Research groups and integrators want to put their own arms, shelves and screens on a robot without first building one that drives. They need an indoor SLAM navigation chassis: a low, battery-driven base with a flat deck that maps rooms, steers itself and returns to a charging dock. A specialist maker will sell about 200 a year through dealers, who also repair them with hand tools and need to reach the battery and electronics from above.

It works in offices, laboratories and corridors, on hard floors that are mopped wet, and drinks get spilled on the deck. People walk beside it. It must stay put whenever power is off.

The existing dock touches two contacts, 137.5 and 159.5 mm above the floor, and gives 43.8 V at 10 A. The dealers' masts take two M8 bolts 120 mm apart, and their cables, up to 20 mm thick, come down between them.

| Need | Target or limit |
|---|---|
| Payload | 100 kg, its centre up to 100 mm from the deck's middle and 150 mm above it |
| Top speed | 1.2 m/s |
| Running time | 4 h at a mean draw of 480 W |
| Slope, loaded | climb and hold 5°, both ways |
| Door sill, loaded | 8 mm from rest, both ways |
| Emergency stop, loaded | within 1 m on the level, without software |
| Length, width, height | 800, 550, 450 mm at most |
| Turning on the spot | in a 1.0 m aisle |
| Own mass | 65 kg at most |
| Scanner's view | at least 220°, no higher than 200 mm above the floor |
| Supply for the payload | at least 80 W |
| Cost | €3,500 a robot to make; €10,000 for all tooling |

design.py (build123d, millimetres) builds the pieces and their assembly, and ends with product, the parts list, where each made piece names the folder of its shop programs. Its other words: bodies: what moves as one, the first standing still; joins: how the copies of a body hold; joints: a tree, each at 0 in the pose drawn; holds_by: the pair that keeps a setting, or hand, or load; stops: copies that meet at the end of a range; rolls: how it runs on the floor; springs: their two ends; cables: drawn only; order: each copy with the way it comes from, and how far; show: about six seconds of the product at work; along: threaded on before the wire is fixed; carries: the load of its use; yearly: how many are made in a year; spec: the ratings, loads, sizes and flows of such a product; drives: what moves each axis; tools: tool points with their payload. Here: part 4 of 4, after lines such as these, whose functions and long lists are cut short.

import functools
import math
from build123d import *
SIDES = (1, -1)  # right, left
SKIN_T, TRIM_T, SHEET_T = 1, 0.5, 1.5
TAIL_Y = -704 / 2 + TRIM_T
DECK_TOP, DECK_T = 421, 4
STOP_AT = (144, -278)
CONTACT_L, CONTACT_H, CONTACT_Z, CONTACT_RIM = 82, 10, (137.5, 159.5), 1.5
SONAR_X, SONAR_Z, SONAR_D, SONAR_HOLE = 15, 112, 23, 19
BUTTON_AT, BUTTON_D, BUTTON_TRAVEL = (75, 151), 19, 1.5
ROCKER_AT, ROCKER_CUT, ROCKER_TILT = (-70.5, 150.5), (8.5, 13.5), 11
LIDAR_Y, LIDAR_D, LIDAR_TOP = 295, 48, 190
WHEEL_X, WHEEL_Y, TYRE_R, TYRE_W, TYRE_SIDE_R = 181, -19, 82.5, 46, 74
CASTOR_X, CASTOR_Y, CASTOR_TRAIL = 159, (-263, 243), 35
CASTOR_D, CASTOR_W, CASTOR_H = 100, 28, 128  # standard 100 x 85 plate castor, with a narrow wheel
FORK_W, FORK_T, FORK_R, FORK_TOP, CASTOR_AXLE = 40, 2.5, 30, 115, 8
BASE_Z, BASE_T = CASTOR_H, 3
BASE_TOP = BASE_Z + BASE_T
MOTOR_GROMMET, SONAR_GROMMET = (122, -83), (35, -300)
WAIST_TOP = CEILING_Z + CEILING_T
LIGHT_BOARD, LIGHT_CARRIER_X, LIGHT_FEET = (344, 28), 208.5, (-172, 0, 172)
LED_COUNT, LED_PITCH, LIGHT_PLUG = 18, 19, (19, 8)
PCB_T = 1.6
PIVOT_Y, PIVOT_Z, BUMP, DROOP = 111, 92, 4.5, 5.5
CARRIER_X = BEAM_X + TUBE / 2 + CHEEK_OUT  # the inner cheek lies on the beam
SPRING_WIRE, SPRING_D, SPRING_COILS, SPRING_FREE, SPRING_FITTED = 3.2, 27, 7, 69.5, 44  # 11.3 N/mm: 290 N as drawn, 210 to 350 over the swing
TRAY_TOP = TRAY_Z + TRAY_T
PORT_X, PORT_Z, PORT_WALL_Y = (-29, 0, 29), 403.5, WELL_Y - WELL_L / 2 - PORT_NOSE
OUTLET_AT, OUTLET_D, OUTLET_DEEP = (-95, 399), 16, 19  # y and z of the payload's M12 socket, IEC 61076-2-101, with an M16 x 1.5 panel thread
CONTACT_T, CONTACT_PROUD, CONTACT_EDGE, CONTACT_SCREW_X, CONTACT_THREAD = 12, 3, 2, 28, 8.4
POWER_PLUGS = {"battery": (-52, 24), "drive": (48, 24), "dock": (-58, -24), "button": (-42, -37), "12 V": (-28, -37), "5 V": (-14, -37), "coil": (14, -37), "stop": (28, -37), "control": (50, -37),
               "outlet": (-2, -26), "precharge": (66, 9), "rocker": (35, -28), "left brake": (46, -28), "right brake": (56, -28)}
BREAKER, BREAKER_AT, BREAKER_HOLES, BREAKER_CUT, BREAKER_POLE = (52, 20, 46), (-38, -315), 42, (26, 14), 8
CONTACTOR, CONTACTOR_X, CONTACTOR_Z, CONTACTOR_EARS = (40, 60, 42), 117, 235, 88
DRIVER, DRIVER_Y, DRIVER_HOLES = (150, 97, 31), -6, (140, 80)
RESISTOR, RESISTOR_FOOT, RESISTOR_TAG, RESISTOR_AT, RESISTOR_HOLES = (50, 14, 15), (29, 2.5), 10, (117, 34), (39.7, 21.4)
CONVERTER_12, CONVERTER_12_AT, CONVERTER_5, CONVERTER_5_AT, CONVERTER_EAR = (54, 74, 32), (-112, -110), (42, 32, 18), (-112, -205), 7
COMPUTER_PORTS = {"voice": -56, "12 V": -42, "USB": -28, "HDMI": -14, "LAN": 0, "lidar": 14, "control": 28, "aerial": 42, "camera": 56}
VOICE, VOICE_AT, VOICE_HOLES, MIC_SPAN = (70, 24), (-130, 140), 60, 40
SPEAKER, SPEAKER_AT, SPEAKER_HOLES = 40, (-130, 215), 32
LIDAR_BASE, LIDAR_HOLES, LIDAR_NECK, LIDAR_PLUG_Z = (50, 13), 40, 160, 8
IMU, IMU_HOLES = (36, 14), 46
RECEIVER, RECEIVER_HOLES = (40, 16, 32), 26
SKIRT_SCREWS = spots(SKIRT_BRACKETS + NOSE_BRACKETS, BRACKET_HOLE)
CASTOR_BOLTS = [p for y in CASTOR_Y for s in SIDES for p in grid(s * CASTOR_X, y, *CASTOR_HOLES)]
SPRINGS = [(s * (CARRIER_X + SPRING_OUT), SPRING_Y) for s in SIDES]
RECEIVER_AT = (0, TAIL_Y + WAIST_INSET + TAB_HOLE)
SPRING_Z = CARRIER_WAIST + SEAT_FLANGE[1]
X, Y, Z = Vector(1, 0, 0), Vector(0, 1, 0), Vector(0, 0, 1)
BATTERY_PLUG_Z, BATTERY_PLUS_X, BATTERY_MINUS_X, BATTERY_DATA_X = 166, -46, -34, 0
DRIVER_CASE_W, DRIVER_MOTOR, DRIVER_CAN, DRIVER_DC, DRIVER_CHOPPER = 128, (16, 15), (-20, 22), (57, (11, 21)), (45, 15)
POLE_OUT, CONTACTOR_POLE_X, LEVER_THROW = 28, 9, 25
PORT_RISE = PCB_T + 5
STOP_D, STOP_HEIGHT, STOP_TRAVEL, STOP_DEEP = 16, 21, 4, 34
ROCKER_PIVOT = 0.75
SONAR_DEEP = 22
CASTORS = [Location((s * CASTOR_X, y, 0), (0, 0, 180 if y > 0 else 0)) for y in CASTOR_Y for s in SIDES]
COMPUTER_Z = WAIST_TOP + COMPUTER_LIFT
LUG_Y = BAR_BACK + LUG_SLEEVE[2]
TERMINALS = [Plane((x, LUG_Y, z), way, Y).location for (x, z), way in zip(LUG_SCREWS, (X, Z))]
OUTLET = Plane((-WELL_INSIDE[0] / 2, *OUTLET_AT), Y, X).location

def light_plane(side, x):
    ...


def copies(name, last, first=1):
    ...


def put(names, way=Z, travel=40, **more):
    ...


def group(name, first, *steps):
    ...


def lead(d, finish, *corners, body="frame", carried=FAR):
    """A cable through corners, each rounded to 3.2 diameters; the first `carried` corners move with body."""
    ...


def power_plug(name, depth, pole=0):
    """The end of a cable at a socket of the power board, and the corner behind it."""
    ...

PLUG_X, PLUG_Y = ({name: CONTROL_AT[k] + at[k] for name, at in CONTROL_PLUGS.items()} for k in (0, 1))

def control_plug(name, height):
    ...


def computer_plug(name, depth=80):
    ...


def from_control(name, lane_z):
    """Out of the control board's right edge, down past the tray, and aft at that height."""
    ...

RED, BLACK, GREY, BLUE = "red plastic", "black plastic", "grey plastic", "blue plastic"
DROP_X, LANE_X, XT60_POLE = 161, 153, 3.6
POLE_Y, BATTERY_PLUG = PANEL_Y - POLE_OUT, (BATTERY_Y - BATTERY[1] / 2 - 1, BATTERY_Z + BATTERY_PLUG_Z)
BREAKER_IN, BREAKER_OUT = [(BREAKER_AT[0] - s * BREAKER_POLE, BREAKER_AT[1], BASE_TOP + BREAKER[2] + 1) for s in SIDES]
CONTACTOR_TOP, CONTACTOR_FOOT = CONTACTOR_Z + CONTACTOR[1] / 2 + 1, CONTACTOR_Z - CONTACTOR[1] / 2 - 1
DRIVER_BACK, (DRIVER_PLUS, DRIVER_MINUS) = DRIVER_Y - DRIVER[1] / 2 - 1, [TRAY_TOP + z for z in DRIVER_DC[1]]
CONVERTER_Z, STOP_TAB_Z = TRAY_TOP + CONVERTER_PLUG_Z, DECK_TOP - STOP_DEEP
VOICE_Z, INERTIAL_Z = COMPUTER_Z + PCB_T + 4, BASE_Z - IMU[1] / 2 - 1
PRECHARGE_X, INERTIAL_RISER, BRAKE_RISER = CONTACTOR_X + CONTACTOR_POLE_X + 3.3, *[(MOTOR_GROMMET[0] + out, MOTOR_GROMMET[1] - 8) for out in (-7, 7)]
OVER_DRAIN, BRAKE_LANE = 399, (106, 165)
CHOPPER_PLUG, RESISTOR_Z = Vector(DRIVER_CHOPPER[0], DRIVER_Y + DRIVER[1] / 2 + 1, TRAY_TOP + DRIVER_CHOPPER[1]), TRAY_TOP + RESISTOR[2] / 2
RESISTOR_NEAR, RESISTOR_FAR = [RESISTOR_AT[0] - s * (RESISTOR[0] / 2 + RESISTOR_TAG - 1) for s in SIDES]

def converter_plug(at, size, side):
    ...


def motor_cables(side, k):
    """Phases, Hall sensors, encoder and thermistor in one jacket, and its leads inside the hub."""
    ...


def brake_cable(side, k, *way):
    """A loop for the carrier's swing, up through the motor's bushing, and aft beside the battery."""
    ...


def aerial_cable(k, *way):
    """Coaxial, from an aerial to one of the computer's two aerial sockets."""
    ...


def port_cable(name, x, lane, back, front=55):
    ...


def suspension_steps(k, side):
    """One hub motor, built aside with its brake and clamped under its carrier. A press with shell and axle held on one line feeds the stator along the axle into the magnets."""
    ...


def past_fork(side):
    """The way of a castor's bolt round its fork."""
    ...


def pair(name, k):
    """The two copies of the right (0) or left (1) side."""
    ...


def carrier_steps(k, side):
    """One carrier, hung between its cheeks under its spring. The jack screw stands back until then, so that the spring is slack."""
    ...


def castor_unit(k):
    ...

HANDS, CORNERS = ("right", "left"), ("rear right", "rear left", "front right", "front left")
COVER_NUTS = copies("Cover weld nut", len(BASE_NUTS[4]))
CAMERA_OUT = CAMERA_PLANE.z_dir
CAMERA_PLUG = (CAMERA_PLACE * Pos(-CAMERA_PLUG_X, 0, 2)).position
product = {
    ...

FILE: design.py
    "joints": [
        *[joint for hand, s in zip(HANDS, SIDES) for joint in (
            {"name": f"{hand} suspension", "type": "hinge", "on": "frame", "moves": f"{hand} carrier", "at": [s * CARRIER_X, PIVOT_Y, PIVOT_Z], "axis": [1, 0, 0], "range": [-BUMP, DROOP], "holds_by": "load"},
            {"name": f"{hand} wheel", "type": "hinge", "on": f"{hand} carrier", "moves": f"{hand} hub", "at": [s * WHEEL_X, WHEEL_Y, TYRE_R], "axis": [-1, 0, 0]})],
        *[joint for corner, place in zip(CORNERS, CASTORS) for joint in (
            {"name": f"{corner} swivel", "type": "hinge", "on": "frame", "moves": f"{corner} fork", "at": list((place * Pos(0, 0, FORK_TOP)).position), "axis": [0, 0, 1]},
            {"name": f"{corner} castor", "type": "hinge", "on": f"{corner} fork", "moves": f"{corner} roller", "at": list((place * Pos(0, -CASTOR_TRAIL, CASTOR_D / 2)).position), "axis": [-1, 0, 0]})],
        {"name": "lidar", "type": "hinge", "on": "frame", "moves": "lidar head", "at": [0, LIDAR_Y, LIDAR_NECK], "axis": [0, 0, 1]},
        {"name": "stop button", "type": "slide", "on": "frame", "moves": "stop head", "at": [*STOP_AT, DECK_TOP], "axis": [0, 0, -1], "range": [0, STOP_TRAVEL], "holds_by": ["Stop button body-1", "Stop button head-1"]},
        {"name": "power button", "type": "slide", "on": "frame", "moves": "power cap", "at": [BUTTON_AT[0], TAIL_Y, BUTTON_AT[1]], "axis": [0, 1, 0], "range": [0, BUTTON_TRAVEL],
         "holds_by": ["Power button-1", "Power button cap-1"]},
        {"name": "push mode switch", "type": "hinge", "on": "frame", "moves": "rocker", "at": [ROCKER_AT[0], TAIL_Y - ROCKER_PIVOT, ROCKER_AT[1]], "axis": [-1, 0, 0], "range": [0, 2 * ROCKER_TILT], "holds_by": "hand"},
        {"name": "main switch", "type": "hinge", "on": "frame", "moves": "breaker lever", "at": [*BREAKER_AT, BASE_TOP], "axis": [0, 1, 0], "range": [0, 2 * LEVER_THROW], "holds_by": ["Breaker-1", "Breaker lever-1"]},
    ],
    "stops": [{"joint": f"{hand} suspension", "at": end, "between": [f"Axle carrier-{k + 1}", pad]} for k, hand in enumerate(HANDS) for end, pad in zip((-BUMP, DROOP), pair("Stop pad", k))],
    "springs": [{"copy": f"Spring-{k + 1}", "from": [f"{hand} carrier", [*at, SPRING_Z]], "to": ["frame", [*at, SPRING_Z + SPRING_FITTED]]} for k, (hand, at) in enumerate(zip(HANDS, SPRINGS))],
    # Loaded, a 5 degree ramp takes 7.0 N m a wheel, and 5.7 of each brake's 8 to park on. Forward, a 10 mm sill from rest takes 22 N m at most (friction 0.7).
    "drives": [*[{"joint": f"{hand} wheel", "by": [f"Stator stack-{k + 1}", f"Magnet ring-{k + 1}"], "rated": 8, "peak": 24, "speed": 833, "brake": True} for k, hand in enumerate(HANDS)],
               {"joint": "lidar", "by": ["Lidar base-1", "Lidar head-1"], "rated": 0.005, "peak": 0.015, "speed": 3600}],
    "tools": [{"on": "Deck-1", "at": [0, 0, DECK_TOP], "payload_kg": 100}],
    "carries": [{"on": ["Deck-1"], "newtons": 981}],
    "rolls": {"along": [0, 1, 0], "wheels": [[f"{hand} wheel", f"Tyre-{k + 1}"] for k, hand in enumerate(HANDS)] + [[f"{corner} castor", f"Castor wheel-{k + 1}"] for k, corner in enumerate(CORNERS)]},
    # Rails
    #   38.4 V (43.8 full), 40 A: battery - breaker - power board.
    #   Drive, 30 A fuse: power board - contactor - motor driver (4 mm2); the driver feeds each hub motor (8 A rated, 24 A peak) and reads its Hall sensors, encoder and thermistor through one cable.
    #     Braking energy goes back to the battery; if that is full or cut off, the driver's chopper burns it in the braking resistor from 47 V on (670 W in a pulse; a stop from full speed is 116 J).
    #   Precharge, 2 A fuse: before the contactor closes, relay K1 fills the driver's capacitors through 10 ohm (4.3 A at first), to 95% of a low battery's 33 V while the driver draws 3 W.
    #     The controller compares both voltages through 0.1% dividers, closes the contactor at nine tenths, gives up after 0.3 s, and refuses to drive if the voltage stays up with the coils off.
    #   Logic, 10 A fuse: the power button turns on transistor Q1, which ramps up both converters, the coils' rail and the payload's outlet (battery voltage, 3 A fuse).
    #   12 V, 10 A: computer converter - computer, whose USB feeds lidar, camera, voice module (with speaker) and the user's port; its fan is its own.
    #   5 V, 3 A: logic converter - control board, which feeds both light boards, both sonars (each on its own socket, fired in turn), dock receiver and inertial unit, reads battery data, and commands the driver by CAN.
    #   Charge, 43.8 V, 10 A, 15 A fuse: contact bars - ideal diode - battery. The diode needs neither controller nor battery, so a flat or switched-off robot charges, and the battery never reaches the bars.
    #   Stop loop, 3 A fuse, behind the power button: the stop button's first NC contact feeds the brakes and, through the rocker's rest contact, the driver's enable input and the coils of contactor and K1.
    #     So a stop disables the driver, opens the contactor and lets the brakes close, by wire alone; the second NC contact reports to the control board, which keeps the coils off until it is reset.
    #     A diode behind the rocker's rest contact leaves the brakes' dying current only its clamp on the power board, and keeps it out of the control board and the enable input.
    #   Brakes, 0.6 A each: stop loop - the contactor's auxiliary contact - power board - both coils. They are open only while the contactor is shut; power button, breaker and battery cut-out all close them.
    #   Push mode: while the rocker is held it breaks enable and coils and feeds the brakes instead, from behind the stop button; let go, it springs back and the brakes close.
    #   Wi-Fi: one aerial in the rear window and one in the camera window, each on a coaxial lead to the computer.
    #   The leads are bundled with nylon ties along the tray and the uprights
    "cables": [
        lead(4.5, RED, (BATTERY_PLUS_X, *BATTERY_PLUG), (*BREAKER_IN[:2], BATTERY_PLUG[1]), BREAKER_IN),
        lead(4.5, RED, BREAKER_OUT, (*BREAKER_OUT[:2], 215), *power_plug("battery", -300, -XT60_POLE)),
        lead(4.5, BLACK, (BATTERY_MINUS_X, *BATTERY_PLUG), (BATTERY_MINUS_X, -298, BATTERY_PLUG[1]), *power_plug("battery", -298, XT60_POLE)),
        lead(4.5, RED, (CONTACTOR_X - CONTACTOR_POLE_X, POLE_Y, CONTACTOR_TOP), (CONTACTOR_X - CONTACTOR_POLE_X, POLE_Y, 296), (76, -300, 296), *power_plug("drive", -300, -XT60_POLE)),
        lead(4.5, RED, (CONTACTOR_X + CONTACTOR_POLE_X, POLE_Y, CONTACTOR_TOP), (CONTACTOR_X + CONTACTOR_POLE_X, POLE_Y, DRIVER_PLUS), (65, -215, OVER_DRAIN), (65, -140, OVER_DRAIN),
             (DRIVER_DC[0], -85, DRIVER_PLUS), (DRIVER_DC[0], DRIVER_BACK, DRIVER_PLUS)),
        lead(4.5, BLACK, (DRIVER_DC[0], DRIVER_BACK, DRIVER_MINUS), (DRIVER_DC[0], -75, DRIVER_MINUS), (DRIVER_DC[0], -110, OVER_DRAIN), (DRIVER_DC[0], -285, OVER_DRAIN), (DRIVER_DC[0], -315, 310), *power_plug("drive", -315, XT60_POLE)),
        *[lead(2.5, finish, CHOPPER_PLUG + X * pole, CHOPPER_PLUG + (pole, out, 0), (tag, CHOPPER_PLUG.Y + out, RESISTOR_Z), (tag, RESISTOR_AT[1], RESISTOR_Z))
          for finish, pole, out, tag in ((RED, 2, 15, RESISTOR_NEAR), (BLACK, -2, 20, RESISTOR_FAR))],
        *motor_cables(1, 0), *motor_cables(-1, 1),
        brake_cable(1, 0, (84, -270, 210), *power_plug("right brake", -288)), brake_cable(-1, 1, (41, -268, 165), (41, -294, 186), *power_plug("left brake", -294)),
        lead(3.5, BLACK, (TERMINALS[0] * Pos(9, 0, 2.5)).position, (6, LUG_Y + 2.5, CONTACT_Z[0]), (6, -296, 160), (-30, -296, 185), *power_plug("dock", -296, 2.5)),
        lead(3.5, RED, (TERMINALS[1] * Pos(9, 0, 2.5)).position, (CONTACT_SCREW_X, LUG_Y + 2.5, 188), (CONTACT_SCREW_X, -304, 188), (-30, -304, 200), *power_plug("dock", -304, -2.5)),
        lead(3, GREY, (BUTTON_AT[0], TAIL_Y + 36, BUTTON_AT[1]), (BUTTON_AT[0], -295, BUTTON_AT[1]), (-42, -285, 170), *power_plug("button", -285)),
        lead(3.5, GREY, (CONTACTOR_X, POLE_Y, CONTACTOR_FOOT), (CONTACTOR_X, POLE_Y, 178), (14, POLE_Y, 178), *power_plug("coil", POLE_Y)),
        lead(3, "yellow plastic", (STOP_AT[0] - 4, STOP_AT[1], STOP_TAB_Z), (STOP_AT[0] - 4, STOP_AT[1], 312), (STOP_AT[0] - 4, -304, 300), (STOP_AT[0] - 4, -304, 201), *power_plug("stop", -304)),
        lead(3, "yellow plastic", *control_plug("stop", 397)[::-1], (STOP_AT[0] + 4, -254, 397), (STOP_AT[0] + 4, -254, 357), (STOP_AT[0] + 4, STOP_AT[1], 357), (STOP_AT[0] + 4, STOP_AT[1], STOP_TAB_Z)),
        lead(2, RED, (PRECHARGE_X, POLE_Y, CONTACTOR_TOP), (PRECHARGE_X, POLE_Y, 284), (PRECHARGE_X, -310, 284), *power_plug("precharge", -310)),
        lead(3.5, RED, (OUTLET * Pos(0, 0, -OUTLET_DEEP)).position, (-81, *OUTLET_AT), (-81, -296, OUTLET_AT[1]), (POWER_PLUGS["outlet"][0], -296, 320), *power_plug("outlet", -296)),
        lead(3, GREY, *from_control("power board", 190), (LANE_X, -296, 190), (90, -296, 190), *power_plug("control", -284)),
        lead(3, GREY, (ROCKER_AT[0], TAIL_Y + 16.5, ROCKER_AT[1]), (ROCKER_AT[0], -322, ROCKER_AT[1]), (ROCKER_AT[0], -290, 184), (POWER_PLUGS["rocker"][0], -290, 184), *power_plug("rocker", -290)),
        *[lead(2.5, BLUE, *from_control(f"{hand} sonar", 176 + 2 * s), (LANE_X, SONAR_GROMMET[1], 176 + 2 * s), (SONAR_GROMMET[0] - 3 * s, SONAR_GROMMET[1], 176 + 2 * s),
               (SONAR_GROMMET[0] - 3 * s, SONAR_GROMMET[1], SONAR_Z + 2 * s), (s * SONAR_X, -308 - 4 * s, SONAR_Z), (s * SONAR_X, TAIL_Y + SONAR_DEEP, SONAR_Z)) for hand, s in zip(HANDS, SIDES)],
        lead(3, GREY, *from_control("dock", 222), (LANE_X, RECEIVER_AT[1] + 10, 222), (60, RECEIVER_AT[1], 216), (RECEIVER[0] / 2 + 1, RECEIVER_AT[1], WAIST_TOP + RECEIVER[2] / 2)),
        lead(3, GREY, (BATTERY_DATA_X, *BATTERY_PLUG), (BATTERY_DATA_X, -264, BATTERY_PLUG[1]), (100, -264, 312), (112, -246, 399), (PLUG_X["battery"], -205, 399), *control_plug("battery", 399)),
        lead(3, BLUE, (DRIVER_CASE_W / 2 + 1, DRIVER_Y + DRIVER_CAN[0], TRAY_TOP + DRIVER_CAN[1]), (PLUG_X["driver"], DRIVER_Y + DRIVER_CAN[0], TRAY_TOP + DRIVER_CAN[1]), *control_plug("driver", TRAY_TOP + DRIVER_CAN[1])),
        lead(3, GREY, (0, WHEEL_Y - IMU[0] / 2 - 1, INERTIAL_Z), (0, -65, INERTIAL_Z), (40, INERTIAL_RISER[1], 102), (*INERTIAL_RISER, 102), (*INERTIAL_RISER, 225),
             (DROP_X, PLUG_Y["inertial"], 285), (DROP_X, PLUG_Y["inertial"], 393), *control_plug("inertial", 393)),
        *[lead(2.5, RED, *[(light_plane(s, LIGHT_CARRIER_X + SHEET_T) * Pos(LIGHT_PLUG[0], LIGHT_PLUG[1] + rise, PCB_T + 2)).position for rise in (3, 120)], *way, *control_plug(f"{hand} light", way[-1][2]))
          for s, hand, way in ((1, "right", [(200, PLUG_Y["right light"], 391)]), (-1, "left", [(-200, -268, 389), (-150, -268, 389), (-120, -246, 405), (PLUG_X["left light"], -246, 405)]))],
        lead(3.5, RED, converter_plug(CONVERTER_12_AT, CONVERTER_12, -1), (CONVERTER_12_AT[0], -166, CONVERTER_Z), (-72, -175, CONVERTER_Z), (-72, -284, CONVERTER_Z), (-28, -284, 322), *power_plug("12 V", -284)),
        lead(3, RED, converter_plug(CONVERTER_5_AT, CONVERTER_5, -1), (CONVERTER_5_AT[0], -290, CONVERTER_Z), (-14, -290, 300), *power_plug("5 V", -290)),
        lead(3, RED, converter_plug(CONVERTER_5_AT, CONVERTER_5, 1), (CONVERTER_5_AT[0], -170, CONVERTER_Z), (-84, -170, 387), (-60, -222, 385), (70, -222, 385), (PLUG_X["5 V"], -198, OVER_DRAIN), *control_plug("5 V", OVER_DRAIN)),
        lead(3.5, RED, converter_plug(CONVERTER_12_AT, CONVERTER_12, 1), (CONVERTER_12_AT[0], -40, CONVERTER_Z), (CONVERTER_12_AT[0], -10, 387), (CONVERTER_12_AT[0], 80, 387),
             (COMPUTER_PORTS["12 V"], 80, 270), *computer_plug("12 V")),
        lead(3.5, BLACK, *control_plug("computer", 397)[::-1], (PLUG_X["computer"], 62, 397), (PLUG_X["computer"], 80, 365), (COMPUTER_PORTS["control"], 80, 270), *computer_plug("control")),
        port_cable("USB", PORT_X[0], -60, -230, 45), port_cable("HDMI", PORT_X[1], -65, -236, 62), port_cable("LAN", PORT_X[2], 62, -230),

        lead(3.5, BLACK, *[(x, y, BASE_Z + LIDAR_PLUG_Z) for x, y in ((LIDAR_BASE[0] / 2 + 1, LIDAR_Y), (75, LIDAR_Y), (75, 185), (14, 185), (14, 80))], *computer_plug("lidar")),  # the dog-leg is its slack
        aerial_cable(0, (20, -322, 240), (193, -322, 240), (193, 58, 240), (130, 58, 240), (100, 74, 226), 74), aerial_cable(1, (93, 250, 226), (93, 92, COMPUTER_Z + PORT_RISE), 92),
        lead(3.5, BLACK, CAMERA_PLUG, CAMERA_PLUG - CAMERA_OUT * 25, (86, 240, 240), (86, 102, COMPUTER_Z + PORT_RISE), *computer_plug("camera", 102)),
        lead(3, BLACK, (VOICE_AT[0], VOICE_AT[1] - 6, VOICE_Z), (VOICE_AT[0], 104, VOICE_Z), *computer_plug("voice", 104)),
        lead(2, RED, (VOICE_AT[0], VOICE_AT[1] + 6, VOICE_Z), (SPEAKER_AT[0], SPEAKER_AT[1] - 13, WAIST_TOP + 13.5)),
    ],
    "order": [
        group("mast plate", "Mast plate-1", put(copies("Mast weld nut", 2), -Z)),
        group("top frame", "Side rail-1", put(copies("Cross rail", 2) + ["Front rail-1"], Z), put("@mast plate"), put("Side rail-2", -X), put(copies("Upright", 4), -Z), put(copies("Gusset", 4), -Z, 295)),
        *[group(f"{hand} bridge", f"Spring bridge-{k + 1}", put(f"Base weld nut-{k + 5}", -Z, 60)) for k, hand in enumerate(HANDS)],
        group("frame", "Base plate-1", put(COVER_NUTS[:len(SKIRT_SCREWS)] + copies("Castor weld nut", 16)), put(COVER_NUTS[len(SKIRT_SCREWS):] + copies("Base weld nut", 4), -Z),
              put(copies("Beam", 2), -Z), put(copies("Tie", 3) + copies("Outrigger", 8), -Z), put(copies("Pivot cheek", 4), -Z),
              *[put(f"@{hand} bridge") for hand in HANDS], put(copies("Wheel box", 2)), put("@top frame")),
        {"put": ["@frame"]},  # drilled for the deck and coated before anything else goes on
        put(copies("Deck rivet nut", 6)), put("Mast grommet-1"), put(["Grommet-1"] + copies("Motor grommet", 2), Z, 305),
        put(copies("Long tray post", 4), Z, 305), put(copies("Tray post screw", 4), -Z, 150), put(copies("Stop pad", 4), -Z, 150),
        *[put(castor_unit(k), -Z, 60) for k in range(1, 5)],
        *[put([name for k, name in enumerate(copies("Castor bolt", len(CASTOR_BOLTS))) if k % 4 // 2 == row], path=past_fork(s)) for row, s in enumerate(SIDES)],
        *carrier_steps(0, 1), *carrier_steps(1, -1),
        *suspension_steps(0, 1), *suspension_steps(1, -1),
        group("contacts", "Contact insulator-1", put(copies("Contact bar", 2), -Y), put(copies("Lug sleeve", 2), Y), put(copies("Ring terminal", 2), Y), put(copies("Contact screw", 2) + copies("Lug screw", 2), Y)),
        put("@contacts", -Y), put(copies("Insulator screw", 2), -Z, 150),
        group("power panel", "Power panel-1", put(copies("Panel clinch nut", 3), Z, 170), put(copies("Panel clinch nut", 5, 4) + copies("Power standoff", 6), Y),
              put(["Power board-1", "Contactor-1"], -Y), put(copies("Power board screw", 6) + copies("Contactor screw", 2), -Y, 70)),
        put(["Breaker-1", "Breaker lever-1"], path=[[0, 0, 70], [0, 30, 0], [0, 0, 245]]), put(copies("Breaker screw", 2), -Z, 150),
        put("@power panel", Z, 305), put(copies("Power panel screw", 3), -Z, 150),
        put("Inertial unit-1", -Z, 140), put(copies("Inertial unit screw", 2), -Z, 150),
        *[step for k, (hand, s) in enumerate(zip(HANDS, SIDES)) for step in (
            group(f"{hand} light", f"Light carrier-{k + 1}", put(f"Light board-{k + 1}", X * s)), put(f"@{hand} light", X * s), put(copies("Light screw", 3 * k + 3, 3 * k + 1), Z, 305),
            group(f"{hand} bezel", f"{hand.title()} bezel-1", put(copies("Waist clinch nut", 2 * k + 2, 2 * k + 1), -Z, 80), put(f"Diffuser-{k + 1}", X * -s)), put(f"@{hand} bezel", X * s))],
        group("band", "Waist band-1", put(copies("Waist clinch nut", 6, 5), -Z, 80), put("Dock receiver-1"), put(copies("Receiver screw", 2), -Z, 80)), put("@band", -Y),
        group("wall", "Waist wall-1", put(copies("Waist clinch nut", 10, 7), -Z, 80)), put("@wall", path=[[0, 30, 0], [0, 0, 65], [0, 240, 0]]),
        put(copies("Waist screw", 10), Z, 305),
        put(copies("Floor spacer", 6), Z, 40),
        group("floor", "Slot floor-1", put(copies("Floor stud", 6))), put("@floor", path=[[0, 0, 48], [0, 22, 0], [0, 0, 25], [0, 250, 0]]),
        put(copies("Floor nut", 6), -Z, 140), put(copies("Pillar", 2), Z, 305), put(copies("Pillar screw", 2), -Z, 150),
        group("camera window", "Camera window-1", put("Aerial-2", -CAMERA_OUT)),
        group("camera", "Camera housing-1", put(copies("Housing insert", 2), -Z), put("Depth camera-1", CAMERA_OUT, 60), put(copies("Camera screw", 2), -CAMERA_OUT), put("@camera window", CAMERA_OUT)),
        group("ceiling", "Slot ceiling-1", put(copies("Ceiling clinch nut", 4) + copies("Computer standoff", 6) + copies("Speaker stud", 4), -Z),
              put(["Computer board-1", "Computer ports-1", "Computer cooler-1"]), put(["Voice module-1", "Speaker-1"]), put(copies("Computer screw", 6) + copies("Speaker nut", 4), Z, 60),
              put("@camera", Z, 60), put(copies("Housing screw", 2), -Z)),
        put("@ceiling", path=[[0, 0, 6], [0, 270, 0]]), put(copies("Ceiling screw", 4) + copies("Pillar screw", 4, 3), Z, 245),
        group("pan", "Battery tray-1", put(copies("Battery pad", 2))), put("@pan", Z, 305), put(copies("Battery tray screw", 4), Z, 305),
        put("Battery-1", Z, 295),
        group("well", "Port well-1", put("Well foot-1", -Z), put("Drain pipe-1", X), put(["USB port-1", "HDMI port-1", "LAN port-1"], -Y), put("Outlet-1", path=[[30, 0, 0], [0, 0, 40]]), put("Outlet nut-1", -X),
              put("Outlet cap-1", path=[[30, 0, 0], [0, 0, 40]])),
        group("tray", "Electronics tray-1", put(copies("Control standoff", 4) + copies("Tray stud", 12) + copies("Resistor stud", 2), -Z), put(copies("Battery pad", 4, 3), -Z),
              put(["Motor driver-1", "Braking resistor-1", "Computer converter-1", "Logic converter-1", "Control board-1"] + copies("Cable clip", 2)), put("@well", Z, 240),
              put(copies("Tray nut", 12) + copies("Resistor nut", 2) + copies("Control board screw", 4), Z, 70)),
        put("@tray", Z, 315), put(copies("Tray post screw", 8, 5), Z, 80),
        # each cover is coated after its brackets are welded and before its trim goes on
        group("rear panel", "Rear panel-1", put(copies("Cover bracket", 8, 7), Y), put("Rear trim-1", -Y), put(["Sonar-1", "Sonar face-1"], -Y), put(["Sonar-2", "Sonar face-2"], -Y),
              put(["Power button-1", "Power button cap-1"], -Y, 50), put(["Rocker switch-1", "Rocker-1"], -Y), put(copies("Panel nut", 3), Y, 50)),
        put("@rear panel", -Y, 60),
        *[step for k, (hand, s) in enumerate(zip(HANDS, SIDES)) for step in (
            group(f"{hand} skirt", f"{hand.title()} skirt-1", put(copies("Cover bracket", 3 * k + 3, 3 * k + 1), X * -s, 60), put(f"{hand.title()} skirt trim-1", X * s, 60)), put(f"@{hand} skirt", X * s, 60))],
        group("front skirt", "Front skirt-1", put(copies("Nose bracket", 2), -Y, 80), put("Front trim-1", Y, 90)), put("@front skirt", Y, 90),
        put(copies("Skirt screw", 10), -Z, 150),
        group("lidar", "Lidar plate-1", put(["Lidar base-1", "Lidar head-1"]), put(copies("Lidar screw", 4), -Z)), put("@lidar", -Z, 200), put(copies("Lidar plate screw", 4), -Z, 150),
        group("shell", "Rear shell-1", put("Front shell-1", Y), put("Shell rim-1"), put(copies("Cover bracket", 18, 9), -Z),
              put("Rear shell trim-1", -Y, 360), put("Right shell trim-1", X, 220), put("Left shell trim-1", -X, 220), put("Rear window-1", -Z, 70), put("Aerial-1", Y), put("Deck seal-1")),
        put("@shell", Z, 245), put(copies("Shell screw", 10), Z, 245),
        group("deck", "Deck-1", put(["Stop button body-1", "Stop button head-1"]), put(["Stop button nut-1", "Well seal-1"], -Z)),
        put("@deck", Z, 50), put(copies("Deck screw", 6)),
    ],
    "show": [
        {"light": True, "move": {"lidar": 720}, "seconds": 0.8},
        {"move": {"roll": 150, "lidar": 1440, "front right swivel": 180, "front left swivel": -180}, "seconds": 1.2},
        {"move": {"roll": 700, "lidar": 2520}, "seconds": 1.7},
        {"move": {"lidar": 2880}, "seconds": 0.5},
        {"move": {"roll": 550, "lidar": 3600, "rear right swivel": 180, "rear left swivel": -180, "front right swivel": 0, "front left swivel": 0}, "seconds": 1},
        {"move": {"roll": 0, "lidar": 4680}, "seconds": 1.4},
    ],
    "spec": {"size": [470, 710, 442], "grams": 61000, "volts": 38.4, "watts": 480, "run_hours": 4,
             "loads": [{"on": "Deck-1", "newtons": 981, "way": [0, 0, -1]}, *[{"joint": f"{hand} wheel", "newton_metres": 24} for hand in HANDS]]},
}
